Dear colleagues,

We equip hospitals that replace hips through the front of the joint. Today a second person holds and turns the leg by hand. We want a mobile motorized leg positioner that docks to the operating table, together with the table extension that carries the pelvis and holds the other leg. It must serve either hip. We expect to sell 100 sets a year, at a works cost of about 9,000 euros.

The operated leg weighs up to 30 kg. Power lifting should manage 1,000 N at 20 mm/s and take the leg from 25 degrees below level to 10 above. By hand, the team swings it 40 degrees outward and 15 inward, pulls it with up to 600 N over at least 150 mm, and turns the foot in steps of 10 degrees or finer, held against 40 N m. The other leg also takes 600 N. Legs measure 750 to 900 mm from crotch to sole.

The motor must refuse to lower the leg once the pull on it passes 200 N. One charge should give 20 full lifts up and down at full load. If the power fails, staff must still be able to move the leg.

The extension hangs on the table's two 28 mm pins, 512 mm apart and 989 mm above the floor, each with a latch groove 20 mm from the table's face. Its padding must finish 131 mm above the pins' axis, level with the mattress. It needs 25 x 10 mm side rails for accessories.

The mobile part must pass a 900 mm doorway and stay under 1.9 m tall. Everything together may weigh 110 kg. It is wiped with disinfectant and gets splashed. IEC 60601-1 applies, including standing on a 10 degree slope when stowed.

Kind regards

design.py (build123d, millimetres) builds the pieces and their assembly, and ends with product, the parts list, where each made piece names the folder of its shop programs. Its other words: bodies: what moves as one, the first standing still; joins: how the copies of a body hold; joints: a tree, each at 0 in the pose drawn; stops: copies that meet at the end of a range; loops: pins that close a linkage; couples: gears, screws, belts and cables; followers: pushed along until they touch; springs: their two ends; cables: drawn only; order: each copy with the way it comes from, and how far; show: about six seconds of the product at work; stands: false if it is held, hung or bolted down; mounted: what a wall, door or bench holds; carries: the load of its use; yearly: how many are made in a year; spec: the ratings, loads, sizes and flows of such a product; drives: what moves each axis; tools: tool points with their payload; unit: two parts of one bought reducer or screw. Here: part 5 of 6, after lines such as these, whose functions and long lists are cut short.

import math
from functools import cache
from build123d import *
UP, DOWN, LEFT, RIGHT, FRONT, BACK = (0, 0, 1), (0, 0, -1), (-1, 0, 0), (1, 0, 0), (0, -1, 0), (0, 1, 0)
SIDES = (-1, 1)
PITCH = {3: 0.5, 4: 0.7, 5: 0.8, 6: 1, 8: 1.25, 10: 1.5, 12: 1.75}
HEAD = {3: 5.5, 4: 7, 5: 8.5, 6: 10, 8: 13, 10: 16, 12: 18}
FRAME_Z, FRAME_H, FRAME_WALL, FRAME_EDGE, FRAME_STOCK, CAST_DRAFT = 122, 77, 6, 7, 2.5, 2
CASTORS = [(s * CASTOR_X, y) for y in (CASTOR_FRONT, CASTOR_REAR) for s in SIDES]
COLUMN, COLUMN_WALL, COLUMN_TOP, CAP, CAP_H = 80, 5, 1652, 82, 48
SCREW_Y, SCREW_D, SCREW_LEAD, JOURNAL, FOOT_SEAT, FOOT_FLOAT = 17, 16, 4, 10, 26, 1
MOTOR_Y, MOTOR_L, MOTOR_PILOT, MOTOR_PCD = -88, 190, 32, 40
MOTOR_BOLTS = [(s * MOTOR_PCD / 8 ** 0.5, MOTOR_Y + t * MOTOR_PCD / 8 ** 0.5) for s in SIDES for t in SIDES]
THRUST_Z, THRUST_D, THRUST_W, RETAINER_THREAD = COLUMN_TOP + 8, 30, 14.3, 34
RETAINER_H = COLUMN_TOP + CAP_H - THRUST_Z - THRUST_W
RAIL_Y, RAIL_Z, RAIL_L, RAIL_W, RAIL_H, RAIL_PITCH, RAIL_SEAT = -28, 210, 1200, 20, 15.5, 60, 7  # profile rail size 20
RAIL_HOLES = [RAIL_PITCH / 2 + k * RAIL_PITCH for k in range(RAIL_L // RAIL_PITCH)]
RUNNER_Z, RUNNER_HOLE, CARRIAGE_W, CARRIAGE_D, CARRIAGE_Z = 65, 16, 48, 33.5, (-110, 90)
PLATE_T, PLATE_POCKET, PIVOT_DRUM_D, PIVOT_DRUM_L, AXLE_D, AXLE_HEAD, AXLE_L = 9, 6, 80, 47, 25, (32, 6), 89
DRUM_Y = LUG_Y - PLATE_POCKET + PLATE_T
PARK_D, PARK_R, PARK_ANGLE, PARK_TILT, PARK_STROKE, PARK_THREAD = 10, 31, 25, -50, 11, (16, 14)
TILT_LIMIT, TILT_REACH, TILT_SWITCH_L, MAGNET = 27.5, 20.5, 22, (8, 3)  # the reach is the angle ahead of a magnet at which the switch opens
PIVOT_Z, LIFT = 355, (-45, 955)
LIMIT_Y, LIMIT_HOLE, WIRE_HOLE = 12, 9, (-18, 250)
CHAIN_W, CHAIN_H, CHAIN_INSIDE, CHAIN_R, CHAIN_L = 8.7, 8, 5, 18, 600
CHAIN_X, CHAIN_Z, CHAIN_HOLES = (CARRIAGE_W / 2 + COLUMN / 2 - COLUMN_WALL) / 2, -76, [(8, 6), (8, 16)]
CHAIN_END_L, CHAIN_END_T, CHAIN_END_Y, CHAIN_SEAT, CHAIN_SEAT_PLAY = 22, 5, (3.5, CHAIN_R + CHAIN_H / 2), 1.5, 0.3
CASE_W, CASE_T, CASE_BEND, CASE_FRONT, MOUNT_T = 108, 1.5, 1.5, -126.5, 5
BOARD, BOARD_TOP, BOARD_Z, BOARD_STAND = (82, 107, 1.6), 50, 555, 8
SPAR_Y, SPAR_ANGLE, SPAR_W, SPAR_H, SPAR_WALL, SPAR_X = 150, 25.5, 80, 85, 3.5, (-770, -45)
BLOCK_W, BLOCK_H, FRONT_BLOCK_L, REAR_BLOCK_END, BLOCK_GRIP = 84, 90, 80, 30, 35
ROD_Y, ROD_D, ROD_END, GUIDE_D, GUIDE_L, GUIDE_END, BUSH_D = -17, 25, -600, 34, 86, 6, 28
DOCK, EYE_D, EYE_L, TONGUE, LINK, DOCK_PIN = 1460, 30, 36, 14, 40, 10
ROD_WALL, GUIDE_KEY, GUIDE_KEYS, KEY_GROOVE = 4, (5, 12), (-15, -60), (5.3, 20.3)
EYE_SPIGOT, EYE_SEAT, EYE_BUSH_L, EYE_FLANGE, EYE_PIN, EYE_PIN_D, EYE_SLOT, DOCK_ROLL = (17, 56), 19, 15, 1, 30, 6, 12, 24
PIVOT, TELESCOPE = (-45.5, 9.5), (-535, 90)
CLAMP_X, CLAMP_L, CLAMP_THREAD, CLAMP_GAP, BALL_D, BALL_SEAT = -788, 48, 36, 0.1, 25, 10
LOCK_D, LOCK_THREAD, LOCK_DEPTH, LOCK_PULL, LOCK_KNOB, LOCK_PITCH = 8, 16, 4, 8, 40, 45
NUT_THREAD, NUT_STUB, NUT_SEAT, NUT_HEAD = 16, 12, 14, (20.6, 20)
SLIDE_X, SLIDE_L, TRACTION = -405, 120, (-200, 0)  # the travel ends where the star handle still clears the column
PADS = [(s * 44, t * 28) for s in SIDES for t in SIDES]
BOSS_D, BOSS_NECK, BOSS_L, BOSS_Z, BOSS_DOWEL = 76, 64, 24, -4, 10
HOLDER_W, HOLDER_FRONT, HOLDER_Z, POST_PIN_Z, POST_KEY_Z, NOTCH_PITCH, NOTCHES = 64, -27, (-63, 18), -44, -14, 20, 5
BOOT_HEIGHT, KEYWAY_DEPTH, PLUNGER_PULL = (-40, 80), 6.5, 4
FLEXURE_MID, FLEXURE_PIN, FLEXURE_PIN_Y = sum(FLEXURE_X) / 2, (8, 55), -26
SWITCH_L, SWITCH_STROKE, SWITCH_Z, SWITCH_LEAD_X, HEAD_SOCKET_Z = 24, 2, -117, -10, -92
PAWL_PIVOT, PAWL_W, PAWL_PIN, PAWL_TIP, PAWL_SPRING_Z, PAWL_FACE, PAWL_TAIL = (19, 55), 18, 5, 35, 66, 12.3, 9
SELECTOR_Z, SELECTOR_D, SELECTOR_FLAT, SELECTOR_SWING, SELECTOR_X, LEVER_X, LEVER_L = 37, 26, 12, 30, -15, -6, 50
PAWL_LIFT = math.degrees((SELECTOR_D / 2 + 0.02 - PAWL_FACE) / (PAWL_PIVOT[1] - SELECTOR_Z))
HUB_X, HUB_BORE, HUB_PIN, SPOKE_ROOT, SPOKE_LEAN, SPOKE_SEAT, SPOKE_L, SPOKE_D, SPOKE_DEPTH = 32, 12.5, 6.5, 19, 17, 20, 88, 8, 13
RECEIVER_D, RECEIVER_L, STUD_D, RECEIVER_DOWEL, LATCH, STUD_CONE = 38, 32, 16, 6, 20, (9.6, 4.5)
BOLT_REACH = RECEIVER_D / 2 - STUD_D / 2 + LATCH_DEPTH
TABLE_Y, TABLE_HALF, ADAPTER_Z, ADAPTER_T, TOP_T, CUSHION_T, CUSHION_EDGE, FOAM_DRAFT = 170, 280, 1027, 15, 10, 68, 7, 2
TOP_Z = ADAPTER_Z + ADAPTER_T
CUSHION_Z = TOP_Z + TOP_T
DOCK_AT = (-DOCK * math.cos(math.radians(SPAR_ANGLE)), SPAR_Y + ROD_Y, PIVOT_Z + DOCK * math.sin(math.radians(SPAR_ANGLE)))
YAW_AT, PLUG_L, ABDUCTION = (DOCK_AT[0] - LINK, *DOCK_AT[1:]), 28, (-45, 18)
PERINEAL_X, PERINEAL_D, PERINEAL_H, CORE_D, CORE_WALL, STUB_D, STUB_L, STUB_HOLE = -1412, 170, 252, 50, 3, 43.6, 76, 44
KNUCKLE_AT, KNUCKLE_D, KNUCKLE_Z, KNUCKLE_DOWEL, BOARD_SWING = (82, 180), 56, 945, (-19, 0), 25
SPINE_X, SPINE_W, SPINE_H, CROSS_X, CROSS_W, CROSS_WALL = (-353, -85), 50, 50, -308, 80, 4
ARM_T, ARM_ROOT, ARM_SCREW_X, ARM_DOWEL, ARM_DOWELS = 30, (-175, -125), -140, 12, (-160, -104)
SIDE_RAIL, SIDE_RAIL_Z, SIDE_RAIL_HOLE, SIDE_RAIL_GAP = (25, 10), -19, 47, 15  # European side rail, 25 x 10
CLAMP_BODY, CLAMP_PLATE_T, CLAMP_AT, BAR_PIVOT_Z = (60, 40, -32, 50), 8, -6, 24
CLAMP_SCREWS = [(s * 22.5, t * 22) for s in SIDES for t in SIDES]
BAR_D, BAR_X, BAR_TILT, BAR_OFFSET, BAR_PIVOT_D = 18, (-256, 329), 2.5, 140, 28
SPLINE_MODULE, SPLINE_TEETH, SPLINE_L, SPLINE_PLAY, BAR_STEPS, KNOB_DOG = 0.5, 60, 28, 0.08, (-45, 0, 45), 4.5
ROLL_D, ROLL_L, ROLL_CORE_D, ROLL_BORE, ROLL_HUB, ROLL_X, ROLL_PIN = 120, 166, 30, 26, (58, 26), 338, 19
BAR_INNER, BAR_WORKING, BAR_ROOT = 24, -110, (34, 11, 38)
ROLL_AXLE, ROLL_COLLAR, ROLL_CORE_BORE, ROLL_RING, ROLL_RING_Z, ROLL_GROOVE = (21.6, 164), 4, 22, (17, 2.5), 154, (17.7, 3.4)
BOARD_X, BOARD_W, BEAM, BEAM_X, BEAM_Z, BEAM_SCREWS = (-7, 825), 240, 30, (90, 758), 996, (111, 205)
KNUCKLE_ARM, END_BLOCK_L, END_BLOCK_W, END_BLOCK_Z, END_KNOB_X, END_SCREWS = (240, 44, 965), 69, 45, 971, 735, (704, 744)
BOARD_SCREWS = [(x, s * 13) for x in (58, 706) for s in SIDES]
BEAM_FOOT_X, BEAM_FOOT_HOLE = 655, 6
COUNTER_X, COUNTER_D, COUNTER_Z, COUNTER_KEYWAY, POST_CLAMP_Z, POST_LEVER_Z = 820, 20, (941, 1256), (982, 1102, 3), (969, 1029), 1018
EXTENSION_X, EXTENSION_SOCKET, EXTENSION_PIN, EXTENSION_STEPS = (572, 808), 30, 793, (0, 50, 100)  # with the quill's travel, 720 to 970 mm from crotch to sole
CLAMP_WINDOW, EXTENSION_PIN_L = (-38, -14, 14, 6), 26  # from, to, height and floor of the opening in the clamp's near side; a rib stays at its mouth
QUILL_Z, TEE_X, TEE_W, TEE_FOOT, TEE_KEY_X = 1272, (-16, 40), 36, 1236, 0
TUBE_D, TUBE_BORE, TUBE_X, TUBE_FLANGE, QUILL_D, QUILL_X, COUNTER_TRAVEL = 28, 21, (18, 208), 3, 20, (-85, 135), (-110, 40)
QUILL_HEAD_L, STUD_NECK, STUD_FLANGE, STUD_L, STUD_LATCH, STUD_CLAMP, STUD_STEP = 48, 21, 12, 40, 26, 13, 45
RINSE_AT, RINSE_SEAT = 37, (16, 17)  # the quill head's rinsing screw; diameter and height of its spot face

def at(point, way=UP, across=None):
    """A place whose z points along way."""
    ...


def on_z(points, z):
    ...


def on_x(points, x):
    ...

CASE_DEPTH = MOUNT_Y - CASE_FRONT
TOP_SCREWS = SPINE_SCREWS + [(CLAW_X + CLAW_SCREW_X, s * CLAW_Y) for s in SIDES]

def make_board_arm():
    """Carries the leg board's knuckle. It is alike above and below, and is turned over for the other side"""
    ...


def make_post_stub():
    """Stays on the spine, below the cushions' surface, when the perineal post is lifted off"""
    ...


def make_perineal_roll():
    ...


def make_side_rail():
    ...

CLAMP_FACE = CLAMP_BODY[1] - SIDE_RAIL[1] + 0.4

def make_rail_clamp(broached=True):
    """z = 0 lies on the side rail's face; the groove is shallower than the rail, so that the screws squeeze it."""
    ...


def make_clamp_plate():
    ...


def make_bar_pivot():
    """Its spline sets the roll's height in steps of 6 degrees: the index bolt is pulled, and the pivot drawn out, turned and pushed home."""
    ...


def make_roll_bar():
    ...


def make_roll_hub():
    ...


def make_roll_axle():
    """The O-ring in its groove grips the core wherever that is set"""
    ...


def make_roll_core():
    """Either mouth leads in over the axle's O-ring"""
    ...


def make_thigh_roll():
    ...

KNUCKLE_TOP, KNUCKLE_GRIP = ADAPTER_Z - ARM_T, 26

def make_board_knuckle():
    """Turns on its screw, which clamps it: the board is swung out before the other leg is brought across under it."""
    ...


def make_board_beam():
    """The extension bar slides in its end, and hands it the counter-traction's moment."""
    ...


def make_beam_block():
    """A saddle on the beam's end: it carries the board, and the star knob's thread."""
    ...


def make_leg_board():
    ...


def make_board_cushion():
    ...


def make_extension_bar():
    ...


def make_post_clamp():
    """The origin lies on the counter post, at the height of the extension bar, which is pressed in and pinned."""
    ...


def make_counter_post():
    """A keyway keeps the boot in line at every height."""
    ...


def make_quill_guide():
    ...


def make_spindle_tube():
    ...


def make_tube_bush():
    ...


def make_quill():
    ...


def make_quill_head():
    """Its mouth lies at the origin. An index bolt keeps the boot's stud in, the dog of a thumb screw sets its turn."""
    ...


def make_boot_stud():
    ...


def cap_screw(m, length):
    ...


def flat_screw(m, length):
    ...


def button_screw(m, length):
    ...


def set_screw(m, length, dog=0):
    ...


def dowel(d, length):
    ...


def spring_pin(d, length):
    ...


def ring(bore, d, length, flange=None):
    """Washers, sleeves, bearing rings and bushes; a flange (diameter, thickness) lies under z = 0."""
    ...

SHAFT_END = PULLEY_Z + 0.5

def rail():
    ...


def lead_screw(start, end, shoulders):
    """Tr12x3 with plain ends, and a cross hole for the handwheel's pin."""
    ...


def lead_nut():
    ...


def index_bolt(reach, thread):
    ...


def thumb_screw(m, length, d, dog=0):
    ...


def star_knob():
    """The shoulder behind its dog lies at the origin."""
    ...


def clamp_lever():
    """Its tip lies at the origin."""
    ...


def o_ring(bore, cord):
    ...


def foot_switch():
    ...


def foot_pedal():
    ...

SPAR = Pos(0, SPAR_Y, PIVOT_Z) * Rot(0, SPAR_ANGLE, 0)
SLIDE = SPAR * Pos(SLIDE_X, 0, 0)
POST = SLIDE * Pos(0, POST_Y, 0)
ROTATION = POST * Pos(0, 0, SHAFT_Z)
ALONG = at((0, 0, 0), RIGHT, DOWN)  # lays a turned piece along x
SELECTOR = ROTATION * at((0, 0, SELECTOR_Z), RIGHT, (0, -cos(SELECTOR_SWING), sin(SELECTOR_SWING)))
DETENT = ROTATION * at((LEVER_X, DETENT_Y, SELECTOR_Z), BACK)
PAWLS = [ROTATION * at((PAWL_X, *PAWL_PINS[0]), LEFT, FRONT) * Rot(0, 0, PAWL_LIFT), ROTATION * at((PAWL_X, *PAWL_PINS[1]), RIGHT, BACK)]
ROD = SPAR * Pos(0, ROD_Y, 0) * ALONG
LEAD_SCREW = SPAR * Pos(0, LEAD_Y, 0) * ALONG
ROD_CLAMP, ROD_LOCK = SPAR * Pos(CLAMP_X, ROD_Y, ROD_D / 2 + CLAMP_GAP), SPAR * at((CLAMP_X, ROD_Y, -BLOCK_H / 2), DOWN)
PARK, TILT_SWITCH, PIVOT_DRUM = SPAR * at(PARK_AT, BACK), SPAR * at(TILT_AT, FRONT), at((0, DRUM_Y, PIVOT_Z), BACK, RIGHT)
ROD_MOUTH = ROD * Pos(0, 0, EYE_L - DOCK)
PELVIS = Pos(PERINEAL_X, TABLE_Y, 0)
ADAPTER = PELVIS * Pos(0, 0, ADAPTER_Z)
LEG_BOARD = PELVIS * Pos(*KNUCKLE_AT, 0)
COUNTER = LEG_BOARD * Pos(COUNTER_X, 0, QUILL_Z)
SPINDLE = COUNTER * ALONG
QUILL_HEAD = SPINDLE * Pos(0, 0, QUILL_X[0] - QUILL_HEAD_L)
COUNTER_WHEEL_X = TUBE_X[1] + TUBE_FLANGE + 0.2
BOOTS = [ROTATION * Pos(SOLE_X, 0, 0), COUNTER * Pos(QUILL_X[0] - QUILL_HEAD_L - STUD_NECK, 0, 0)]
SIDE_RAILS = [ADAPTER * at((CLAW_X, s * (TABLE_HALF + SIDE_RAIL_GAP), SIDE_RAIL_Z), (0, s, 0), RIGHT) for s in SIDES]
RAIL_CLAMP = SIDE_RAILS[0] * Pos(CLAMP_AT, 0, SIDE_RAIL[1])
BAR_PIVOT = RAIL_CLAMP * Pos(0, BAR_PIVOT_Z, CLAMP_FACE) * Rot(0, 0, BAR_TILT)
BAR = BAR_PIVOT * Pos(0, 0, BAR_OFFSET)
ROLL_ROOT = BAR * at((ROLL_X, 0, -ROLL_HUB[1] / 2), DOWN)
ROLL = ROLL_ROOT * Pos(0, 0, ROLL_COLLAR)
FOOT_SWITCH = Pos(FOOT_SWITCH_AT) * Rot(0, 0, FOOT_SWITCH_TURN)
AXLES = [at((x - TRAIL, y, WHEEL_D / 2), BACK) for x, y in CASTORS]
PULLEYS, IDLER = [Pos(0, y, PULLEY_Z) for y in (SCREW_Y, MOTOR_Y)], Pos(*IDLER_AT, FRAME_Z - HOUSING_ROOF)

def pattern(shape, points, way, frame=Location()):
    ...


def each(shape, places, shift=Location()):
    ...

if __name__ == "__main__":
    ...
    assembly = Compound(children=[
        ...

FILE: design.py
        PELVIS * Pos(0, 0, TOP_Z) * make_post_stub(),  # Post stub-1
        ADAPTER * at((0, 0, 0), DOWN) * flat_screw(12, 40),  # Post stub screw with thread lock-1
        PELVIS * Pos(0, 0, CUSHION_Z + CUSHION_T) * make_perineal_roll(),  # Perineal roll-1
        *each(make_side_rail(), SIDE_RAILS),  # Side rail
        *each(ring(6.4, 20, SIDE_RAIL_GAP), [rail * Pos(s * SIDE_RAIL_HOLE, 0, -SIDE_RAIL_GAP) for rail in SIDE_RAILS for s in SIDES]),  # Side rail spacer
        *each(flat_screw(6, 40), [rail * Pos(s * SIDE_RAIL_HOLE, 0, SIDE_RAIL[1]) for rail in SIDE_RAILS for s in SIDES]),  # Side rail screw
        RAIL_CLAMP * make_rail_clamp(),  # Rail clamp-1
        RAIL_CLAMP * Pos(0, 0, -SIDE_RAIL[1] - CLAMP_PLATE_T) * make_clamp_plate(),  # Clamp plate-1
        *pattern(cap_screw(6, 35), on_z(CLAMP_SCREWS, 17), UP, RAIL_CLAMP),  # Rail clamp screw
        BAR_PIVOT * make_bar_pivot(),  # Bar pivot-1
        RAIL_CLAMP * at((0, CLAMP_BODY[3], CLAMP_FACE - SPLINE_L / 2), BACK) * index_bolt(BOLT_REACH, 10),  # Pivot clamp index bolt-1
        BAR_PIVOT * at((0, -BAR_ROOT[0] / 2, BAR_INNER), FRONT) * thumb_screw(6, 35, 18),  # Bar thumb screw-1
        BAR * make_roll_bar(),  # Roll bar-1
        *each(star_knob(), [BAR * Pos(0, 0, BAR_D / 2), LEG_BOARD * at((END_KNOB_X, -COUNTER_D / 2, BEAM_Z), FRONT)]),  # Star knob
        BAR * Pos(ROLL_X, 0, 0) * make_roll_hub(),  # Roll hub-1
        BAR * Pos(ROLL_X - ROLL_PIN, 0, -12) * spring_pin(5, 24),  # Roll hub pin-1
        ROLL_ROOT * make_roll_axle(),  # Roll axle-1
        ROLL_ROOT * Pos(0, 0, ROLL_RING_Z) * o_ring(*ROLL_RING),  # Roll O-ring-1
        ROLL * make_roll_core(),  # Roll core-1
        BAR * Pos(ROLL_X, 0, ROLL_HUB[1] / 2) * flat_screw(8, 50),  # Roll axle screw-1
        ROLL * make_thigh_roll(),  # Thigh roll-1

        ADAPTER * make_board_arm(),  # Board arm-1
        *pattern(dowel(ARM_DOWEL, 40), [(x, SPINE_W / 2 - 20, -ARM_T / 2) for x in ARM_DOWELS], BACK, ADAPTER),  # Arm dowel
        ADAPTER * at((ARM_SCREW_X, -SPINE_W / 2, -ARM_T / 2), FRONT) * thumb_screw(10, 70, 44),  # Arm hand screw-1
        LEG_BOARD * make_board_knuckle(),  # Board knuckle-1
        LEG_BOARD * at((0, 0, KNUCKLE_TOP - KNUCKLE_GRIP), DOWN) * cap_screw(12, 50),  # Knuckle screw-1
        LEG_BOARD * Pos(*KNUCKLE_DOWEL, KNUCKLE_TOP - 14) * dowel(8, 24),  # Knuckle dowel-1
        LEG_BOARD * Pos(0, 0, BEAM_Z) * make_board_beam(),  # Board beam-1
        *pattern(button_screw(8, 20), [(x, -KNUCKLE_ARM[1] / 2, BEAM_Z) for x in BEAM_SCREWS], FRONT, LEG_BOARD),  # Beam screw
        LEG_BOARD * Pos(BEAM_FOOT_X, 0, BEAM_Z - BEAM / 2) * ring(0, BEAM_FOOT_HOLE + 0.2, 4, (22, 4)),  # Beam foot-1
        LEG_BOARD * make_beam_block(),  # Beam block-1
        *pattern(flat_screw(4, 12), [(x, END_BLOCK_W / 2, BEAM_Z) for x in END_SCREWS], BACK, LEG_BOARD),  # Beam block screw
        LEG_BOARD * Pos(0, 0, TOP_Z) * make_leg_board(),  # Leg board-1
        *pattern(flat_screw(6, 25), on_z(BOARD_SCREWS, CUSHION_Z), UP, LEG_BOARD),  # Leg board screw
        LEG_BOARD * Pos(0, 0, CUSHION_Z) * make_board_cushion(),  # Board cushion-1
        LEG_BOARD * Pos(EXTENSION_X[0], 0, BEAM_Z) * ALONG * make_extension_bar(),  # Extension bar-1
        LEG_BOARD * Pos(COUNTER_X, 0, BEAM_Z) * make_post_clamp(),  # Post clamp-1
        LEG_BOARD * at((COUNTER_X + COUNTER_D / 2, 0, POST_LEVER_Z), RIGHT, DOWN) * clamp_lever(),  # Post clamp lever-1
        LEG_BOARD * Pos(COUNTER_X, 0, COUNTER_Z[0]) * make_counter_post(),  # Counter post-1
        LEG_BOARD * at((COUNTER_X, COUNTER_KEYWAY[2] - COUNTER_D / 2 - 12, POST_LEVER_Z), FRONT) * set_screw(8, 12, 4),  # Counter post key screw-1
        LEG_BOARD * at((EXTENSION_PIN, TEE_W / 2, BEAM_Z), FRONT) * spring_pin(5, EXTENSION_PIN_L),  # Extension pin-1
        LEG_BOARD * at((COUNTER_X, -TEE_W / 2, COUNTER_Z[1] - 10), BACK) * spring_pin(5, TEE_W),  # Counter pin-1
        COUNTER * make_quill_guide(),  # Quill guide-1
        COUNTER * at((TEE_KEY_X, QUILL_D / 2 + 9, 0), BACK) * set_screw(8, 12, 4),  # Quill key screw-1
        SPINDLE * Pos(0, 0, TUBE_X[0]) * make_spindle_tube(),  # Spindle tube-1
        COUNTER * at((TUBE_X[0] + 11, TUBE_D / 2 + 5, 0), BACK) * set_screw(5, 5),  # Tube set screw-1
        SPINDLE * Pos(0, 0, TUBE_X[1]) * make_tube_bush(),  # Tube bush-1
        SPINDLE * lead_screw(10, COUNTER_WHEEL_X, (10, TUBE_X[1] - 12.2)),  # Counter screw-1
        SPINDLE * at((0, 0, QUILL_X[1]), DOWN) * lead_nut(),  # Counter nut-1
        SPINDLE * Pos(0, 0, QUILL_X[0]) * make_quill(),  # Quill-1
        QUILL_HEAD * make_quill_head(),  # Quill head-1
        QUILL_HEAD * at((0, -RINSE_SEAT[1], RINSE_AT), FRONT) * button_screw(8, 8),  # Rinsing screw-1
        QUILL_HEAD * at((-STUD_D / 2 - 16 + 0.03, 0, STUD_CLAMP), LEFT) * thumb_screw(5, 18, 12, 2),  # Quill thumb screw-1
        BOOTS[1] * ALONG * make_boot_stud(),  # Boot stud-1

        FOOT_SWITCH * foot_switch(),  # Foot switch-1
        *each(foot_pedal(), [FOOT_SWITCH * Pos(s * 63, 0, 0) for s in SIDES]),  # Foot switch pedal
    ])


# ---------------------------------------------------------------- product
AL, PROFILE, SHEET_AL, STEEL, STAINLESS, HARD = "aluminium 6061-T6", "aluminium 6063-T6", "aluminium 5052-H32", "mild steel S235", "stainless steel 303", "stainless steel 420"
ACETAL, LAMINATE = "acetal (POM)", "phenolic laminate"
WHITE, BLACK, ANODISED, SILVER, BRIGHT, PAD_GREY = "#e4e4e4 paint", "#232325 paint", "#232325 anodised", "#b4b4b4 anodised", "stainless steel", "#333335 plastic"
BLACK_PLASTIC, GREY_PLASTIC, PALE_PLASTIC, WHITE_PLASTIC, RED = "#1e1e20 plastic", "#6f7072 plastic", "#d6d6d6 plastic", "#ececec plastic", "#c8201e plastic"

MADE = {
    ("aluminium A356", WHITE): ["Base frame"],
    ("ABS", "#e4e4e4 plastic"): ["Hood", "Hood block"],
    ("aluminium A356", "#3a3b3f paint"): ["Boot shell"],
    ("ABS", WHITE_PLASTIC): ["Instep shield"],
    ("PC", "#0a58c8 plastic"): ["Control panel", "Battery panel"],
    ("FR4", "green"): ["Control board"],
    (STEEL, "#d2d2d2 paint"): ["Deck plate", "Drum", "Drum floor"],
    (STEEL, "zinc steel"): ["Ballast plate", "Nut strip"],
    (STEEL, BLACK): ["Hook plate"],
    (SHEET_AL, WHITE): ["Control case", "Battery case"],
    (SHEET_AL, BLACK): ["Motor cover", "Cover front", "Cover frame", "Cover back"],
    (SHEET_AL, SILVER): ["Drive lid", "Mount plate", "Battery plate", "Cell clamp"],
    (PROFILE, SILVER): ["Column", "Spar", "Slot strip"],
    (AL, BLACK): ["Spine", "Cross tube", "Table claw", "Slotted claw"],
    (AL, SILVER): ["Drive housing", "Lift carriage", "Nut block", "Bridge", "Head cover", "Handwheel", "Board beam"],
    (AL, ANODISED): ["Top cap", "Bearing retainer", "Carriage plate", "Pivot drum", "Rear block", "Front block", "Near cheek", "Far cheek", "Carriage boss", "Post holder", "Post cap", "Post plate",
                  "Head flange", "Head housing", "Board arm", "Post stub", "Perineal core", "Dock block", "Board knuckle", "Beam block", "Post clamp", "Quill guide", "Spindle tube", "Quill head"],
    ("aluminium 7075-T6", ANODISED): ["Height post", "Counter post", "Head flexure", "Roll axle"],
    (AL, "aluminium"): ["Rail clamp", "Clamp plate", "Roll hub"],
    (STAINLESS, BRIGHT): ["Pivot axle", "Rod eye", "Dock plug", "Receiver", "Star hub", "Side rail", "Sole plate"],
    ("stainless steel 304", BRIGHT): ["Pawl spring"],
    (STAINLESS, "blackened steel"): ["Quill"],
    (HARD, BRIGHT): ["Rod", "Foot shaft", "Ratchet wheel", "Pawl", "Selector", "Selector lever", "Spoke", "Bar pivot", "Roll bar", "Extension bar", "Boot stud"],
    ("brass C360", "nickel"): ["Dock link", "Clamp screw"],
    ("brass C360", "brass"): ["Tube bush"],
    (ACETAL, BLACK_PLASTIC): ["Upper bracket", "Lower bracket", "Rod guide", "Roll core"],
    ("PTFE", WHITE_PLASTIC): ["Slide pad"],
    (LAMINATE, BLACK_PLASTIC): ["Pelvic plate", "Leg board"],
    ("foam", PAD_GREY): ["Pelvic cushion", "Near wedge", "Far wedge", "Perineal roll", "Thigh roll", "Board cushion"],
    ("foam", WHITE_PLASTIC): ["Boot liner", "Instep flap", "Shin flap", "Instep pad"],
    ("foam", BLACK_PLASTIC): ["Case gasket", "Plug seal"],
}

STANDARD = {
    "ISO4762 M3x6": ["Board screw", "Strip screw"], "ISO4762 M3x8": ["P-clip screw with thread lock"], "ISO4762 M3x12": ["Chain carriage screw with thread lock"],
    "ISO4762 M4x16": ["Cover screw", "Bracket screw with thread lock"], "ISO4762 M4x20": ["Battery socket screw"], "ISO4762 M4x25": ["Battery plug screw"], "ISO4762 M4x65": ["Cell clamp screw"],
    "ISO4762 M5x12": ["Pulley screw with thread lock"], "ISO4762 M5x16": ["Rail screw", "Buffer screw"], "ISO4762 M5x20": ["Motor screw", "Runner screw", "Lift nut screw", "Nut block screw"], "ISO4762 M5x60": ["Dock screw"],
    "ISO4762 M6x35": ["Rail clamp screw", "Idler screw with thread lock"], "ISO4762 M6x50": ["Rear block screw", "Front block screw"], "ISO4762 M6x55": ["Pivot drum screw"], "ISO4762 M6x90": ["Holder screw"],
    "ISO4762 M8x30": ["Housing screw", "Column screw"], "ISO4762 M8x60": ["Cap screw"],
    "ISO4762 M10x20": ["Flange screw"], "ISO4762 M10x40": ["Ballast screw"], "ISO4762 M12x50": ["Knuckle screw"],
    "ISO7380 M4x8": ["Battery fuse screw", "Cover front screw"], "ISO7380 M4x10": ["Lid screw", "Control case screw", "Battery case screw"], "ISO7380 M4x12": ["Strap screw"],
    "ISO7380 M5x12": ["Hood screw"], "ISO7380 M8x8": ["Rinsing screw"], "ISO7380 M8x20": ["Deck screw with thread lock", "Beam screw"],
    "ISO10642 M3x10": ["Limit switch screw", "Chain wall screw with thread lock"], "ISO10642 M4x10": ["Hook plate screw", "Mount screw", "Buckle screw"], "ISO10642 M4x12": ["Beam block screw"], "ISO10642 M4x16": ["Head cover screw"], "ISO10642 M5x16": ["Bridge screw"], "ISO10642 M5x20": ["Sole screw"],
    "ISO10642 M6x20": ["Pelvic plate screw"], "ISO10642 M6x25": ["Head screw", "Leg board screw"], "ISO10642 M6x40": ["Side rail screw"], "ISO10642 M8x20": ["Post cap screw"],
    "ISO10642 M8x35": ["Boss screw"], "ISO10642 M8x50": ["Roll axle screw"], "ISO10642 M10x30": ["Post plate screw"], "ISO10642 M12x40": ["Post stub screw with thread lock"],
    "ISO4026 M5x5": ["Tube set screw"], "ISO4026 M5x8": ["Trip screw with thread lock"], "ORING 17x2.5": ["Roll O-ring"],
    "ISO7040 M10": ["Ballast nut", "Lift screw locknut"], "ISO4035 M12x1.5": ["Gland nut"], "ISO7089 M4": ["Battery washer"], "ISO7089 M10": ["Ballast washer"],
    "ISO2338 5x20": ["Dock block dowel"], "ISO2338 8x24": ["Knuckle dowel"],
    "INSERT M5x8": ["Hood insert"], "MAGNET 8x3": ["Limit magnet", "Tilt magnet"], "GLAND M12": ["Motor gland", "Signal gland"],
    "BEARING 6000": ["Foot bearing outer ring", "Foot bearing inner ring"], "BEARING 6804": ["Head bearing outer ring", "Head bearing inner ring"],
}


def spot(frame, point=(0, 0, 0)):
    return [round(v, 3) for v in (frame * Pos(*point)).position]


def toward(frame, way=UP):
    return [round(v, 6) for v in (frame * Pos(*way)).position - frame.position]


def thread(male, m, start, depth, way=UP, pitch=None):
    return {"male": male, "d": m, "pitch": pitch or PITCH[m], "from": list(start), "to": [a + depth * b for a, b in zip(start, way)]}


def outside(m, z0, z1, pitch=None):
    return thread(True, m, (0, 0, z0), z1 - z0, pitch=pitch)


def inside(m, z0, z1, pitch=None):
    return thread(False, m, (0, 0, z0), z1 - z0, pitch=pitch)


def unit(name, material, finish, grams, *threads, **more):
    return {"bought": name, "material": material, "finish": finish, "grams": grams, **({"threads": list(threads)} if threads else {}), **more}


def spacer(m, length):
    return unit(f"hexagon spacer M{m} x {length:g}, male and female", "brass", "nickel", round(0.0045 * HEAD[m] ** 2 * length + 1), outside(m, 0, -4.5), inside(m, length, length - min(length - 2, 10)))


def pin(kind, d, length):
    name, share = {"spring": ("spring pin ISO 8752", 0.64), "dowel": ("hardened dowel ISO 8734", 1)}[kind]
    return unit(f"{name} {d}x{length}", HARD, BRIGHT, round(0.006 * share * d * d * length, 1))


CASTOR = "twin-wheel hospital castor 100 mm, stem M12 with thread lock, 100 kg"
MOTOR = "brushed DC gear motor 24 V 100 W 6 A, planetary 10:1, 300 rpm, suppressed with chokes and capacitors"
LIFT_SET = "lead screw Tr16x4 with machined ends, bronze nut and safety nut"
TRACTION_SET, COUNTER_SET = "lead screw Tr12x3 x 830 with machined ends, and bronze nut with thread lock", "lead screw Tr12x3 x 225 with machined ends, and bronze nut with thread lock"
TOP_BEARING, THRUST_BEARING = "double-row angular contact ball bearing 3200-2RS, 10 x 30 x 14.3", "thrust ball bearing F8-19M, 8 x 19 x 7"
PLUNGER, TREADLE = "sprung index plunger 6 mm, M10x1, with knob", "two-pedal foot switch 24 V, IPX8"
ROD_PLUNGER, BALL_PLUNGER = "sprung index plunger 8 mm, M16x1.5, with rest position and M8 spindle", "sprung ball plunger M6x14, 17 N, with thread lock"
PARK_PLUNGER, IDLER_UNIT = "sprung index plunger 10 mm with extended pin, M16x1.5, with rest position and knob", "belt idler 22 mm on sealed ball bearings, with eccentric"
INDEX_BOLT, BUCKLE = "sprung index bolt 5 mm, M10x1, with knob", "ratchet buckle for 20 mm ladder straps, with sprung pawl"
ENERGY_CHAIN = f"energy chain {CHAIN_INSIDE} x {CHAIN_INSIDE} inside, R{CHAIN_R}, {CHAIN_L} long, with side-mounting end connectors and strain relief"
PLUNGER_SWITCH = "sealed precision plunger switch M8x1, normally closed, opens at 0.25 mm and repeats to 0.01, 1.5 mm overtravel, 24 V 0.5 A, with lead and thread lock"
BOUGHT = {
    "Handwheel pin": pin("spring", 3, 18), "Star hub pin": pin("spring", 5, 24), "Roll hub pin": pin("spring", 5, 24), "Rod eye pin": pin("spring", EYE_PIN_D, 24), "Counter pin": pin("spring", 5, TEE_W), "Extension pin": pin("spring", 5, EXTENSION_PIN_L),
    "Pawl pin": pin("dowel", PAWL_PIN, 36), "Post dowel": pin("dowel", 6, 16), "Receiver dowel": pin("dowel", RECEIVER_DOWEL, 36), "Boss dowel": pin("dowel", BOSS_DOWEL, 50),
    "Pitch pin": pin("dowel", DOCK_PIN, LINK), "Yaw pin": pin("dowel", DOCK_PIN, LINK), "Rod key": pin("dowel", *GUIDE_KEY), "Arm dowel": pin("dowel", ARM_DOWEL, 40), "Flexure dowel": pin("dowel", *FLEXURE_PIN),
    "Castor stem": unit(CASTOR, "steel", "zinc steel", 130, outside(12, FRAME_Z, FRAME_Z + 20)),
    "Castor fork": unit(CASTOR, "PA6", PALE_PLASTIC, 200),
    "Castor pedal": unit(CASTOR, "PA6", GREY_PLASTIC, 20),
    "Castor wheel": unit(CASTOR, "PA6", PALE_PLASTIC, 190),
    "Castor tyre": unit(CASTOR, "TPE", GREY_PLASTIC, 50),
    "Lift motor": unit(MOTOR, "steel", BLACK, 2200, *[thread(False, 5, (x, y - MOTOR_Y, 0), 12) for x, y in MOTOR_BOLTS]),
    "Lift motor shaft": unit(MOTOR, "steel", "steel", 40, inside(5, SHAFT_END - FRAME_Z, SHAFT_END - FRAME_Z + 13)),
    "Pulley": unit("toothed pulley HTD 5M, 24 teeth, 15 wide, bore 10 with flat", "aluminium", "aluminium", 50),
    "Pulley washer": unit("large washer ISO 7093 M5", "steel", "zinc steel", 1.5),
    "Belt": unit("toothed belt HTD 335-5M-15", "rubber", "black rubber", 20),
    "Idler eccentric": unit(IDLER_UNIT, "steel", "zinc steel", 30),
    "Idler roller": unit(IDLER_UNIT, "steel", "steel", 28),
    "Harness gland": unit("cable gland M12x1.5 with a four-hole sealing insert, IP68", "PA6", PALE_PLASTIC, 4, outside(12, 0, -8, 1.5)),
    "Pack stud": unit("shoulder screw DIN 923 M4x5 with thread lock", "stainless steel", BRIGHT, 2.5, outside(4, 0, -6)),
    **dict.fromkeys(["Cover nut", "Cover frame nut"], unit("self-clinching nut M4 with knurled collar", "steel", "zinc steel", 1, inside(4, -2, 1.4))),
    "Grommet": unit("cable grommet 7 mm for an 11 mm hole", "rubber", "black rubber", 1),
    "Column grommet": unit("cable bush 7 mm for a 10 mm hole", "rubber", "black rubber", 1),
    "Foot switch socket": unit("keyed M12 panel socket, 4 poles, IP67", "PA6", BLACK_PLASTIC, 25, outside(20, 0, -9, 1.5), inside(12, 6, -4, 1)),
    "Foot switch plug": unit("keyed M12 cable plug, 4 poles, IP67", "brass", "nickel", 30, outside(12, 0, -8, 1)),
    "Socket nut": unit("locknut M20x1.5", "brass", "nickel", 6, inside(20, 0, 4, 1.5)),

    "Lift screw": unit(LIFT_SET, "steel", "steel", 1950, inside(5, SHAFT_END, SHAFT_END + 13), outside(10, THRUST_Z + THRUST_W + 12, THRUST_Z + THRUST_W - 1)),
    "Lift nut": unit(LIFT_SET, "bronze", "bronze", 130),
    "Safety nut": unit(LIFT_SET, "bronze", "bronze", 35),
    "Top bearing outer ring": unit(TOP_BEARING, "steel", "steel", 34),
    "Top bearing inner ring": unit(TOP_BEARING, "steel", "steel", 17),
    "Frame plug": unit("ribbed blanking plug 6 mm", "TPE", "#e4e4e4 plastic", 0.3),
    "Key plug": unit("ribbed blanking plug 22 mm", "TPE", BLACK_PLASTIC, 2),
    "Grease plug": unit("ribbed blanking plug 12 mm", "TPE", BLACK_PLASTIC, 1),
    "Beam foot": unit("push-in rubber foot 22 x 4, for a 6 mm hole", "TPE", GREY_PLASTIC, 2),
    "Rail": unit("profile rail size 20, 1200 long", "steel", "steel", 2500),
    "Runner block": unit("ball runner block size 20, sealed", "steel", "steel", 300, *[thread(False, 5, (s * RUNNER_HOLE, -RAIL_Y, t * RUNNER_HOLE), 8, FRONT) for s in SIDES for t in SIDES]),
    "Buffer": unit("end stop for a size 20 rail, polyurethane 95 Shore A", "TPU", BLACK_PLASTIC, 16),
    "Limit switch": unit("reed limit switch, normally closed, 24 V 0.5 A", "PA6", BLACK_PLASTIC, 6, *[thread(False, 3, (0, 0, s * LIMIT_HOLE), 7, RIGHT) for s in SIDES]),
    "Energy chain": unit(ENERGY_CHAIN, "PA6", BLACK_PLASTIC, 24),
    "Chain fixed end": unit(ENERGY_CHAIN, "aluminium", "aluminium", 5, *[thread(False, 3, point, CHAIN_END_T, RIGHT) for point in on_x(CHAIN_HOLES, CARRIAGE_W / 2 - CHAIN_X)]),
    "Chain moving end": unit(ENERGY_CHAIN, "aluminium", "aluminium", 5),
    "Lead clip": unit("self-adhesive cable clip 10 x 10 for a 3 mm lead", "PA6", BLACK_PLASTIC, 0.3),
    "Limit lead clip": unit("self-adhesive cable clip 10 x 10 for a 2 mm lead", "PA6", BLACK_PLASTIC, 0.3),
    "Lead P-clip": unit("P-clip for a 3 mm lead, 7 wide, for M3", "stainless steel", BRIGHT, 1.5),
    "Hand switch": unit("two-button hand switch 24 V with magnet and coiled lead", "ABS", "#2e2e30 plastic", 140),
    "Board spacer": spacer(3, BOARD_STAND), "Control spacer": spacer(4, CASE_DEPTH - CASE_T), "Battery spacer": spacer(4, CASE_DEPTH - CASE_T - MOUNT_T),
    "Corner bead": unit("neutral-cure silicone sealant, a 6 mm bead", "silicone", WHITE_PLASTIC, 1.6),
    "Battery socket": unit("keyed blind-mate socket, 2 poles, 15 A, sealed", "PA6", BLACK_PLASTIC, 14),
    "Battery plug": unit("keyed blind-mate plug, 2 poles, 15 A, sealed", "PA6", BLACK_PLASTIC, 14),
    "Stop button": unit("emergency stop button 22 mm, latching, break contact 24 V 10 A", "PA6", "#e0201c plastic", 40, outside(22, 0, -12, 1.5)),
    "Stop button nut": unit("locknut M22x1.5", "PA6", BLACK_PLASTIC, 2, inside(22, 0, 5, 1.5)),
    "Charge gauge": unit("snap-in battery charge gauge 24 V 10 mA", "ABS", "#14161c plastic", 12),
    "Battery": unit("sealed lead battery 12 V 2.9 Ah", "ABS", BLACK_PLASTIC, 1100),
    "Battery thumb screw": unit("knurled thumb screw DIN 464 M4x10", "stainless steel", BRIGHT, 9, outside(4, 0, -10)),
    "Battery fuse": unit("in-line holder with mini blade fuse 15 A 32 V", "PA6", BLACK_PLASTIC, 8),
    "Pivot flange bush": unit("flanged plain bush 25 x 28 x 16, polymer", "acetal (POM)", GREY_PLASTIC, 4),
    "Pivot bush": unit("plain bush 25 x 28 x 14, polymer", "acetal (POM)", GREY_PLASTIC, 3),
    "Rod bush": unit("flanged plain bush 25 x 28 x 31, polymer", "acetal (POM)", BLACK_PLASTIC, 6),
    "Eye flange bush": unit("flanged plain bush 17 x 19 x 16, polymer", "acetal (POM)", GREY_PLASTIC, 1.6),
    "Eye bush": unit("plain bush 17 x 19 x 15, polymer", "acetal (POM)", GREY_PLASTIC, 1.2),
    "Traction bush": unit("flanged plain bush 8 x 10 x 16, bronze", "bronze", "bronze", 4),
    "Pivot index bolt": unit("sprung index bolt 5 mm, long, M10x1, with knob", "stainless steel", BRIGHT, 45, outside(10, 0, -26, 1)),
    **dict.fromkeys(["Index bolt", "Claw index bolt", "Pivot clamp index bolt"], unit(INDEX_BOLT, "stainless steel", BLACK, 30, outside(10, 0, -10, 1))),
    "Height plunger sleeve": unit(PLUNGER, "stainless steel", BRIGHT, 10, outside(10, 0, -12, 1)),
    "Height plunger": unit(PLUNGER, "stainless steel", BRIGHT, 60),
    "Park plunger sleeve": unit(PARK_PLUNGER, "stainless steel", BRIGHT, 45, outside(PARK_THREAD[0], 0, 2 - PARK_THREAD[1], 1.5)),
    "Park plunger": unit(PARK_PLUNGER, "stainless steel", BLACK, 85),
    "Rod lock sleeve": unit(ROD_PLUNGER, "stainless steel", BRIGHT, 70, outside(LOCK_THREAD, 0, ROD_D / 2 + 1.5 - BLOCK_H / 2, 1.5)),
    "Rod lock pin": unit(ROD_PLUNGER, "stainless steel", BRIGHT, 34, outside(8, LOCK_KNOB, LOCK_KNOB + 11)),
    "Detent sleeve": unit(BALL_PLUNGER, "stainless steel", BRIGHT, 2, outside(6, 0, 14)),
    "Detent ball": unit(BALL_PLUNGER, "stainless steel", BRIGHT, 0.2),
    "Red knob": unit("ball knob DIN 319 25 M8", "bakelite", RED, 10, inside(8, 0, BALL_D / 2)),
    "Spoke knob": unit("ball knob DIN 319 25 M8", "bakelite", BLACK_PLASTIC, 10, inside(8, 0, BALL_D / 2)),
    "Selector knob": unit("ball knob DIN 319 20 M6", "aluminium", "aluminium", 10, inside(6, 0, 10)),
    "Traction screw": unit(TRACTION_SET, "steel", "steel", 580),
    "Traction nut": unit(TRACTION_SET, "bronze", "bronze", 45, outside(NUT_THREAD, 0, NUT_STUB, 1)),
    "Counter screw": unit(COUNTER_SET, "steel", "steel", 135),
    "Counter nut": unit(COUNTER_SET, "bronze", "bronze", 45, outside(NUT_THREAD, 0, NUT_STUB, 1)),
    "Thrust bearing fixed race": unit(THRUST_BEARING, "steel", "steel", 4),
    "Thrust bearing turning race": unit(THRUST_BEARING, "steel", "steel", 4),
    "Traction sensor": unit(PLUNGER_SWITCH, "stainless steel", BRIGHT, 8, outside(8, 0, SWITCH_L, 1)),
    "Traction sensor plunger": unit(PLUNGER_SWITCH, "stainless steel", BRIGHT, 0.5),
    "Tilt switch": unit("threaded reed switch M8x1, normally closed, opens at 20 to 25 ampere-turns, 24 V 0.5 A, with lead and thread lock", "brass", "nickel", 6, outside(8, 0, -TILT_SWITCH_L, 1)),
    "Spar socket": unit("keyed M8 panel socket, 3 poles, IP67", "brass", "nickel", 12, outside(12, 0, -8, 1.5), inside(8, 8, 1, 1)),
    "Spar plug": unit("keyed M8 cable plug, 3 poles, IP67", "brass", "nickel", 10, outside(8, 0, -6, 1)),
    "Crank handle": unit("revolving handle 62 mm, M6 with thread lock", "PA6", BLACK_PLASTIC, 35, outside(6, 0, -12)),
    "Post key screw": unit("dog-point set screw ISO 4028 M12x20 45H with thread lock", "steel", "blackened steel", 13, outside(12, 0, -14)),
    **dict.fromkeys(["Quill key screw", "Counter post key screw"], unit("dog-point set screw ISO 4028 M8x12 with thread lock", "stainless steel", BRIGHT, 3, outside(8, 0, -8))),
    "Ratchet key": unit("parallel key DIN 6885 A 6x6x14", "steel", "steel", 3.5),
    "Calf strap": unit("ladder strap 20 mm, calf", "TPU", WHITE_PLASTIC, 25, flexible=True),
    "Instep strap": unit("ladder strap 20 mm, instep", "TPU", WHITE_PLASTIC, 30, flexible=True),
    "Buckle": unit(BUCKLE, "aluminium", BLACK, 16),
    "Buckle pawl": unit(BUCKLE, "aluminium", BLACK, 7),
    "Strap sleeve": unit("flanged spacer sleeve 4.2 x 8 x 6", "stainless steel", BRIGHT, 3),
    "Cushion peg": unit("round locating peg 12 x 20, M6 with thread lock", "PA6", BLACK_PLASTIC, 3, outside(6, 0, 1 - TOP_T)),
    "Core plug": unit("ribbed tube plug 50 x 3", "TPE", GREY_PLASTIC, 10),
    "Arm hand screw": unit("knurled hand screw M10x70", "stainless steel", BLACK, 95, outside(10, -40, -70)),
    "Dock block thumb screw": unit("knurled thumb screw M8x85", "stainless steel", BRIGHT, 70, outside(8, -55, -85)),
    "Bar thumb screw": unit("knurled thumb screw M6x35 with plain shank", "stainless steel", BRIGHT, 18, outside(6, -25, -35)),
    "Quill thumb screw": unit("knurled thumb screw M5x18 with dog point", "stainless steel", BRIGHT, 8, outside(5, 0, -16)),
    "Side rail spacer": unit("spacer sleeve 6.4 x 20 x 15", "stainless steel", BRIGHT, 33),
    "Star knob": unit("star knob DIN 6336 32, M10x20 with dog point", "stainless steel", BRIGHT, 90, outside(10, 0, 16)),
    "Post clamp lever": unit("clamping lever M8x14", "zinc", BLACK, 45, outside(8, 0, 14)),
    "Foot switch": unit(TREADLE, "zinc", BLACK, 850),
    "Foot switch pedal": unit(TREADLE, "PA6", PALE_PLASTIC, 90),
}

# Threads between made pieces; those of the selector lever, the quill head and all ball knobs get thread lock.
MADE_THREADS = {
    "Top cap": [thread(False, RETAINER_THREAD, (0, SCREW_Y, CAP_H), 15, DOWN, 1.5)], "Bearing retainer": [outside(RETAINER_THREAD, RETAINER_H - 13, RETAINER_H, 1.5)],
    "Front block": [thread(False, 10, (CLAMP_X - SPAR_X[0], ROD_Y, BLOCK_H / 2), BLOCK_H / 2 - ROD_D / 2, DOWN)],
    "Clamp screw": [outside(10, 0, CLAMP_THREAD), outside(8, CLAMP_L + 2.5, CLAMP_L + 11)],
    "Spoke": [outside(SPOKE_D, SPOKE_L - 2, SPOKE_L + 11)],
    "Selector": [thread(False, 6, (SELECTOR_D / 2, 0, LEVER_X), 11, LEFT)], "Selector lever": [outside(6, -9, 2), outside(6, LEVER_L - 2, LEVER_L + 8)],
    "Quill": [inside(NUT_THREAD, 0, NUT_SEAT, 1), inside(NUT_THREAD, QUILL_X[1] - QUILL_X[0] - NUT_SEAT, QUILL_X[1] - QUILL_X[0], 1)],
    "Quill head": [outside(NUT_THREAD, QUILL_HEAD_L + 2.5, QUILL_HEAD_L + NUT_STUB, 1)],
}

PIECES = {name: {"folder": name.lower().replace(" ", "_"), "material": material, "finish": finish, **({"threads": MADE_THREADS[name]} if name in MADE_THREADS else {})} for (material, finish), names in MADE.items() for name in names}
PIECES |= {name: {"bought": size, **({"finish": BRIGHT} if size.startswith("ISO") else {})} for size, names in STANDARD.items() for name in names} | BOUGHT
for name, finish in {"Signal gland": PALE_PLASTIC, "Motor gland": BLACK_PLASTIC, "Roll axle screw": "blackened steel"}.items():
    PIECES[name]["finish"] = finish

COPIES = {name: count for count, names in {
    2: "Castor pedal, Pulley, Pulley washer, Pulley screw with thread lock, Grommet, Buffer, Buffer screw, Limit switch, Hook plate screw, Battery socket screw, Battery plug screw, "
       "Battery, Runner block, Lift nut screw, Red knob, Traction bush, Nut block screw, Bridge, Boss screw, Flange screw, Head bearing outer ring, Head bearing inner ring, Pawl pin, Dock block dowel, "
       "Side rail, Beam screw, Foot switch pedal, Boss dowel, Claw index bolt, Rod key, Cross tube, Arm dowel, Beam block screw, Tilt magnet, Holder screw, Flexure dowel, "
       "Chain wall screw with thread lock, Chain carriage screw with thread lock",
    3: "Gland nut",
    4: "Frame plug, Castor stem, Cover nut, Cover screw, Deck screw with thread lock, Ballast screw, Ballast washer, Ballast nut, Hood block, Hood insert, Hood screw, Housing screw, Lid screw, Motor screw, Column screw, Cap screw, Limit switch screw, Strip screw, "
       "Bracket screw with thread lock, Mount screw, Board spacer, Board screw, Control spacer, Control case screw, Cell clamp screw, Pivot drum screw, Rear block screw, Front block screw, Head screw, Spoke, Spoke knob, "
       "Dock screw, Rail clamp screw, Leg board screw, Pack stud, Corner bead, Cover frame nut, Cover front screw, Lead clip, Limit lead clip",
    len(TOP_SCREWS): "Pelvic plate screw",
    6: "Battery spacer, Battery case screw, Head cover screw",
    8: "Runner screw, Bridge screw",
    4 * len(PADS): "Slide pad",
    len(RAIL_HOLES): "Rail screw"}.items() for name in names.split(", ")}


def every(names):
    """All copies of the pieces in a list of names; a name with a number is that one copy."""
    return [copy for name in names.split(", ") for copy in ([name] if name[-1].isdigit() else [f"{name}-{k + 1}" for k in range(COPIES.get(name, 1))])]


def some(name, *numbers):
    return ", ".join(f"{name}-{k}" for k in numbers)


def boot_parts(k):
    return ", ".join([*(f"{name}-{k}" for name in ("Boot shell", "Sole plate", "Boot liner", "Instep flap", "Shin flap", "Calf strap", "Instep strap", "Instep shield", "Instep pad")), some("Sole screw", *range(4 * k - 3, 4 * k + 1)),
                      *(some(name, k, k + 2) for name in ("Buckle", "Buckle pawl", "Buckle screw", "Strap sleeve", "Strap screw"))])


def castor_parts(k):
    return {f"fork {k}": every(f"Castor fork-{k}" + (f", Castor pedal-{k - 2}" if k > 2 else "")), f"wheel {k}": every(f"Castor wheel-{k}, " + some("Castor tyre", 2 * k - 1, 2 * k))}


BODIES = {
    "table": every("Table claw, Slotted claw, Spine"),
    "unit": every("Base frame, Frame plug, Castor stem, Deck plate, Deck screw with thread lock, Drum, Drum floor, Ballast plate, Ballast screw, Ballast washer, Ballast nut, Hood, Hood block, Hood insert, Hood screw, Drive housing, Housing screw, "
                  "Drive lid, Lid screw, Lift motor, Motor screw, Belt, Idler eccentric, Idler screw with thread lock, Motor cover, Cover front, Cover frame, Cover frame nut, Cover front screw, Cover back, Cover nut, Cover screw, Grommet, Foot switch socket, Socket nut, Foot switch plug, Column, Column screw, Top cap, Cap screw, "
                  "Foot bearing outer ring, Top bearing outer ring, Bearing retainer, Key plug, Nut strip, Rail, Rail screw, Buffer, Buffer screw, Limit switch, Limit switch screw, Column grommet, Lead clip, Limit lead clip, Chain fixed end, Chain wall screw with thread lock, Energy chain, Slot strip, Strip screw, "
                  "Upper bracket, Lower bracket, Bracket screw with thread lock, Hook plate, Hook plate screw, Hand switch, Mount plate, Mount screw, Board spacer, Control board, Board screw, Control spacer, Battery socket, Battery plug, "
                  "Battery socket screw, Battery plug screw, Control case, Corner bead, Control panel, Control case screw, Stop button, Stop button nut, Charge gauge, Motor gland, Harness gland, Signal gland, Gland nut, Case gasket, Plug seal, Pack stud, Battery plate, Battery, "
                  "Cell clamp, Cell clamp screw, Battery spacer, Battery case, Battery panel, Battery case screw, Battery thumb screw, Battery washer, Battery fuse, Battery fuse screw, "
                  "Dock link, Pitch pin, Yaw pin"),  # the dock link swings with the unit, but is fast only to the rod
    **{body: copies for k in range(1, 5) for body, copies in castor_parts(k).items()},
    "motor shaft": every("Lift motor shaft, Pulley-2, Pulley washer-2, Pulley screw with thread lock-2"),
    "idler": every("Idler roller"),
    "lift screw": every("Lift screw, Pulley-1, Pulley washer-1, Pulley screw with thread lock-1, Foot bearing inner ring, Top bearing inner ring, Lift screw locknut"),
    "lift carriage": every("Lift carriage, Runner block, Runner screw, Lift nut, Safety nut, Lift nut screw, Limit magnet, Carriage plate, Pivot drum, Tilt magnet, Pivot axle, Pivot drum screw, "
                           "Chain moving end, Chain carriage screw with thread lock, Lead P-clip, P-clip screw with thread lock"),
    "spar": every("Spar, Rear block, Front block, Rear block screw, Front block screw, Pivot flange bush, Pivot bush, Pivot index bolt, Rod bush, Rod lock sleeve, Traction bush, "
                  "Thrust bearing fixed race, Park plunger sleeve, Tilt switch, Spar socket-1, Spar socket-2, Spar plug-1, Spar plug-2, Grease plug"),
    "park plunger": every("Park plunger"),
    "rod lock": every("Rod lock pin, Red knob-2"),
    "rod clamp": every("Clamp screw, Red knob-1"),
    "rod": every("Rod, Rod guide, Rod key, Rod eye pin, Eye flange bush, Eye bush"),
    "rod eye": every("Rod eye"),
    "traction screw": every("Traction screw, Thrust bearing turning race, Handwheel-1, Handwheel pin-1, Crank handle-1"),
    "boot carriage": every("Nut block, Traction nut, Near cheek, Far cheek, Nut block screw, Bridge, Bridge screw, Slide pad, Carriage boss, Boss screw, Boss dowel, Post holder, Holder screw, Post key screw, Height plunger sleeve"),
    "plunger": every("Height plunger"),
    "head": every("Height post, Post cap, Post cap screw, Post plate, Post dowel, Post plate screw, Head flange, Flange screw, Head screw, Head housing, Head cover, Head cover screw, Head bearing outer ring, "
                  "Pawl pin, Detent sleeve, Head flexure, Flexure dowel, Traction sensor, Traction sensor plunger, Trip screw with thread lock, Spar socket-3, Spar plug-3"),
    "detent": every("Detent ball"),
    "near pawl": every("Pawl-1"), "far pawl": every("Pawl-2"),
    "selector": every("Selector, Selector lever, Selector knob"),
    "boot": every("Foot shaft, Head bearing inner ring, Ratchet key, Ratchet wheel, Star hub, Star hub pin, Spoke, Spoke knob, Receiver-1, Receiver dowel-1, Index bolt-1, " + boot_parts(1)),
    "perineal post": every("Perineal core, Core plug, Perineal roll"),
    "leg board": every("Board knuckle, Knuckle dowel, Board beam, Beam screw, Beam foot, Beam block, Beam block screw, Leg board, Leg board screw, Board cushion, " + some("Cushion peg", 7, 8)),
    "length knob": every("Star knob-2"),
    "extension": every("Extension bar, Post clamp, Post clamp lever, Counter post, Counter post key screw, Extension pin, Counter pin, Quill guide, Quill key screw, Spindle tube, Tube set screw, Tube bush"),
    "counter screw": every("Counter screw, Handwheel-2, Handwheel pin-2, Crank handle-2"),
    "quill": every("Quill, Counter nut, Quill head, Rinsing screw, Quill thumb screw, Index bolt-3, Boot stud, " + boot_parts(2)),
}


def joined(how, *pairs):
    return [[a, b, how] for first, second in pairs for a in every(first) for b in every(second)]


JOINS = [
    *joined("weld", ("Drum", "Deck plate, Drum floor"), ("Motor cover", "Cover frame, Cover back"), ("Cross tube", "Spine"), ("Cross tube-1", "Table claw-1"), ("Cross tube-2", "Slotted claw-1")),
    *joined("glue", ("Hood block", "Hood"), ("Control panel", "Control case"), ("Battery panel", "Battery case"), ("Limit magnet", "Lift carriage"), ("Tilt magnet", "Pivot drum"), ("Case gasket", "Mount plate"), ("Plug seal, Corner bead", "Control case"),
            ("Tube bush", "Spindle tube"), ("Spoke", "Star hub"), ("Lead clip, Limit lead clip", "Column"),
            *[pair for k in (1, 2) for pair in ((f"Boot liner-{k}", f"Instep flap-{k}, Shin flap-{k}"), (f"Instep shield-{k}", f"Instep strap-{k}, Instep pad-{k}"))]),
    *joined("glue", ("Boot liner-1", "Boot shell-1"), ("Boot liner-2", "Boot shell-2")),  # hook-and-loop tape: the liner is changed for each patient
    # The knurled inserts are melted in
    *joined("press", *[(f"Hood insert-{k}", f"Hood block-{k}") for k in range(1, 5)]),
    *joined("press", ("Cover nut, Grommet", "Motor cover"), ("Cover frame nut", "Cover frame"), ("Key plug", "Bearing retainer"), ("Frame plug", "Base frame"), ("Rod eye pin, Rod key, Eye flange bush, Eye bush", "Rod"),
            ("Boss dowel", "Carriage boss"), ("Flexure dowel", "Head flexure, Head housing"), ("Roll O-ring", "Roll axle, Roll core"),
            ("Foot bearing inner ring", "Lift screw"), ("Head bearing outer ring-1, Pawl pin", "Head housing"), ("Head bearing outer ring-2", "Head cover"),
            ("Head bearing inner ring", "Foot shaft"), ("Pivot axle", "Pivot drum"), ("Pivot flange bush, Pivot bush, Traction bush-1", "Rear block"), ("Rod bush, Traction bush-2", "Front block"),
            ("Pitch pin, Yaw pin", "Dock link"), ("Handwheel pin-1", "Handwheel-1"), ("Handwheel pin-2", "Handwheel-2"), ("Post dowel", "Height post"),
            ("Star hub pin", "Star hub"), ("Receiver dowel-1", "Receiver-1"), ("Receiver dowel-2", "Receiver-2"), ("Dock block dowel", "Dock block"), ("Knuckle dowel", "Board knuckle"), ("Roll hub pin", "Roll hub"),
            ("Arm dowel", "Board arm"), ("Extension pin, Extension bar", "Post clamp"), ("Counter pin", "Quill guide"), ("Beam foot", "Board beam"), ("Grease plug", "Spar"), ("Column grommet", "Column"), ("Perineal roll, Core plug", "Perineal core"), ("Thigh roll", "Roll core")),
    *joined("press", *[(some("Cushion peg", 2 * k + 1, 2 * k + 2), name) for k, name in enumerate(("Pelvic cushion", "Near wedge", "Far wedge", "Board cushion"))]),
    *joined("snap", ("Charge gauge", "Control case")),
    *joined("magnet", ("Hand switch", "Hook plate")),
    *joined("clamp", ("Cell clamp", "Battery")),
]

OUT, IN, OVER, UNDER = (toward(SPAR, way) for way in (RIGHT, LEFT, UP, DOWN))  # along the spar toward the column and toward the table, and square to it


def joint(name, kind, on, moves, point, axis, span=None, **more):
    return {"name": name, "type": kind, "on": on, "moves": moves, "at": list(point), "axis": list(axis), **({"range": list(span)} if span else {}), **more}


UNLOCKED, LEVEL, PARK_GAP = {"rod lock": LOCK_PULL}, round(DOCK_AT[2] - PIVOT_Z, 2), round(SPAR_Y - BLOCK_W / 2 - DRUM_Y - PIVOT_DRUM_L, 2)
LOWERED_LIFT, WORKING_LIFT = (round(LEVEL - math.sqrt((DOCK - k * LOCK_PITCH) ** 2 - DOCK_AT[0] ** 2), 2) for k in (1, 3))
JOINTS = [
    joint("abduction", "hinge", "table", "unit", YAW_AT, UP, ABDUCTION, holds_by="hand"),  # the unit rolls round the dock on its castors, and their two brakes hold it
    *[joint(f"swivel {k + 1}", "hinge", "unit", f"fork {k + 1}", (*c, FRAME_Z), UP) for k, c in enumerate(CASTORS)],
    *[joint(f"roll {k + 1}", "hinge", f"fork {k + 1}", f"wheel {k + 1}", spot(axle), BACK) for k, axle in enumerate(AXLES)],
    joint("lift", "slide", "unit", "lift carriage", (0, RAIL_Y, PIVOT_Z), UP, LIFT, after=UNLOCKED),
    joint("lift screw", "hinge", "unit", "lift screw", (0, SCREW_Y, THRUST_Z), UP),
    joint("motor", "hinge", "unit", "motor shaft", (0, MOTOR_Y, FRAME_Z), UP),
    joint("idler", "hinge", "unit", "idler", spot(IDLER), UP),
    joint("spar pivot", "hinge", "lift carriage", "spar", spot(SPAR), BACK, PIVOT, after=UNLOCKED),  # undocked, the spar swings on to its park hole
    joint("park plunger", "slide", "spar", "park plunger", spot(PARK), FRONT, (0, PARK_GAP), holds_by="hand"),  # docked, it only meets the drum's face; its own spring pushes it
    joint("telescope", "slide", "spar", "rod", spot(ROD, (0, 0, SPAR_X[0])), IN, TELESCOPE, after=UNLOCKED, holds_by=["Rod lock pin-1", "Rod-1"]),
    joint("dock roll", "hinge", "rod", "rod eye", spot(ROD_MOUTH), OUT, (-DOCK_ROLL, DOCK_ROLL), holds_by="load"),  # the table's side tilt turns it
    joint("rod lock", "slide", "spar", "rod lock", spot(ROD_LOCK), UNDER, (0, LOCK_PULL), holds_by="hand"),  # its own spring pushes it home
    joint("rod clamp", "screw", "spar", "rod clamp", spot(ROD_CLAMP), OVER, (-360 * CLAMP_GAP / PITCH[10], 180 * (BLOCK_H - ROD_D) / PITCH[10]), pitch=PITCH[10], comes_out=True),
    joint("traction", "slide", "spar", "boot carriage", spot(SLIDE), OUT, TRACTION, holds_by=["Traction screw-1", "Traction nut-1"]),
    joint("traction wheel", "hinge", "spar", "traction screw", spot(LEAD_SCREW), OUT),
    joint("height plunger", "slide", "boot carriage", "plunger", spot(POST, (-HOLDER_W / 2, 0, POST_PIN_Z)), IN, (0, PLUNGER_PULL), holds_by="hand"),  # its own spring pushes it home
    joint("boot height", "slide", "boot carriage", "head", spot(POST), OVER, BOOT_HEIGHT, after={"height plunger": PLUNGER_PULL}, holds_by=["Height plunger-1", "Height post-1"]),
    joint("selector", "hinge", "head", "selector", spot(SELECTOR), OUT, (0, 2 * SELECTOR_SWING), holds_by=["Detent ball-1", "Selector-1"]),
    joint("detent", "slide", "head", "detent", spot(DETENT), BACK, (0, 0.9)),
    joint("near pawl", "hinge", "head", "near pawl", spot(PAWLS[0]), toward(PAWLS[0]), (-PAWL_LIFT, 0)),
    joint("far pawl", "hinge", "head", "far pawl", spot(PAWLS[1]), toward(PAWLS[1]), (0, PAWL_LIFT)),
    joint("foot rotation", "hinge", "head", "boot", spot(ROTATION), OUT, after={"selector": SELECTOR_SWING, "height plunger": PLUNGER_PULL, "boot height": 3 * NOTCH_PITCH}, holds_by=["Pawl-2", "Ratchet wheel-1"]),
    joint("perineal post", "slide", "table", "perineal post", spot(PELVIS, (0, 0, CUSHION_Z)), UP, (0, STUB_L), comes_out=True),
    joint("board swing", "hinge", "table", "leg board", spot(LEG_BOARD, (0, 0, KNUCKLE_TOP)), UP, (0, BOARD_SWING), holds_by=["Board knuckle-1", "Board arm-1"]),
    joint("length knob", "screw", "leg board", "length knob", spot(LEG_BOARD, (END_KNOB_X, -COUNTER_D / 2, BEAM_Z)), FRONT, (0, 360 * (END_BLOCK_W - COUNTER_D) / 2 / PITCH[10]), pitch=PITCH[10], comes_out=True),
    joint("leg length", "slide", "leg board", "extension", spot(LEG_BOARD, (BEAM_X[1], 0, BEAM_Z)), RIGHT, (0, BEAM_X[1] - EXTENSION_X[0]), after={"length knob": 360 * (KNOB_DOG + 1.5) / PITCH[10]}, comes_out=True,
          holds_by=["Star knob-2", "Extension bar-1"]),
    joint("counter-traction", "slide", "extension", "quill", spot(COUNTER), RIGHT, COUNTER_TRAVEL, holds_by=["Counter screw-1", "Counter nut-1"]),
    joint("counter wheel", "hinge", "extension", "counter screw", spot(COUNTER), RIGHT),
]


def put(names, way=None, travel=40, **more):
    copies = [names] if names[0] == "@" else every(names)
    return {"put": copies, **({"from": list(way), "travel": travel} if way else {}), **more}


def group(name, way, travel, *steps, **more):
    return [{"group": name, "steps": [step for entry in steps for step in (entry if isinstance(entry, list) else [entry])]}, put("@" + name, way, travel, **more)]
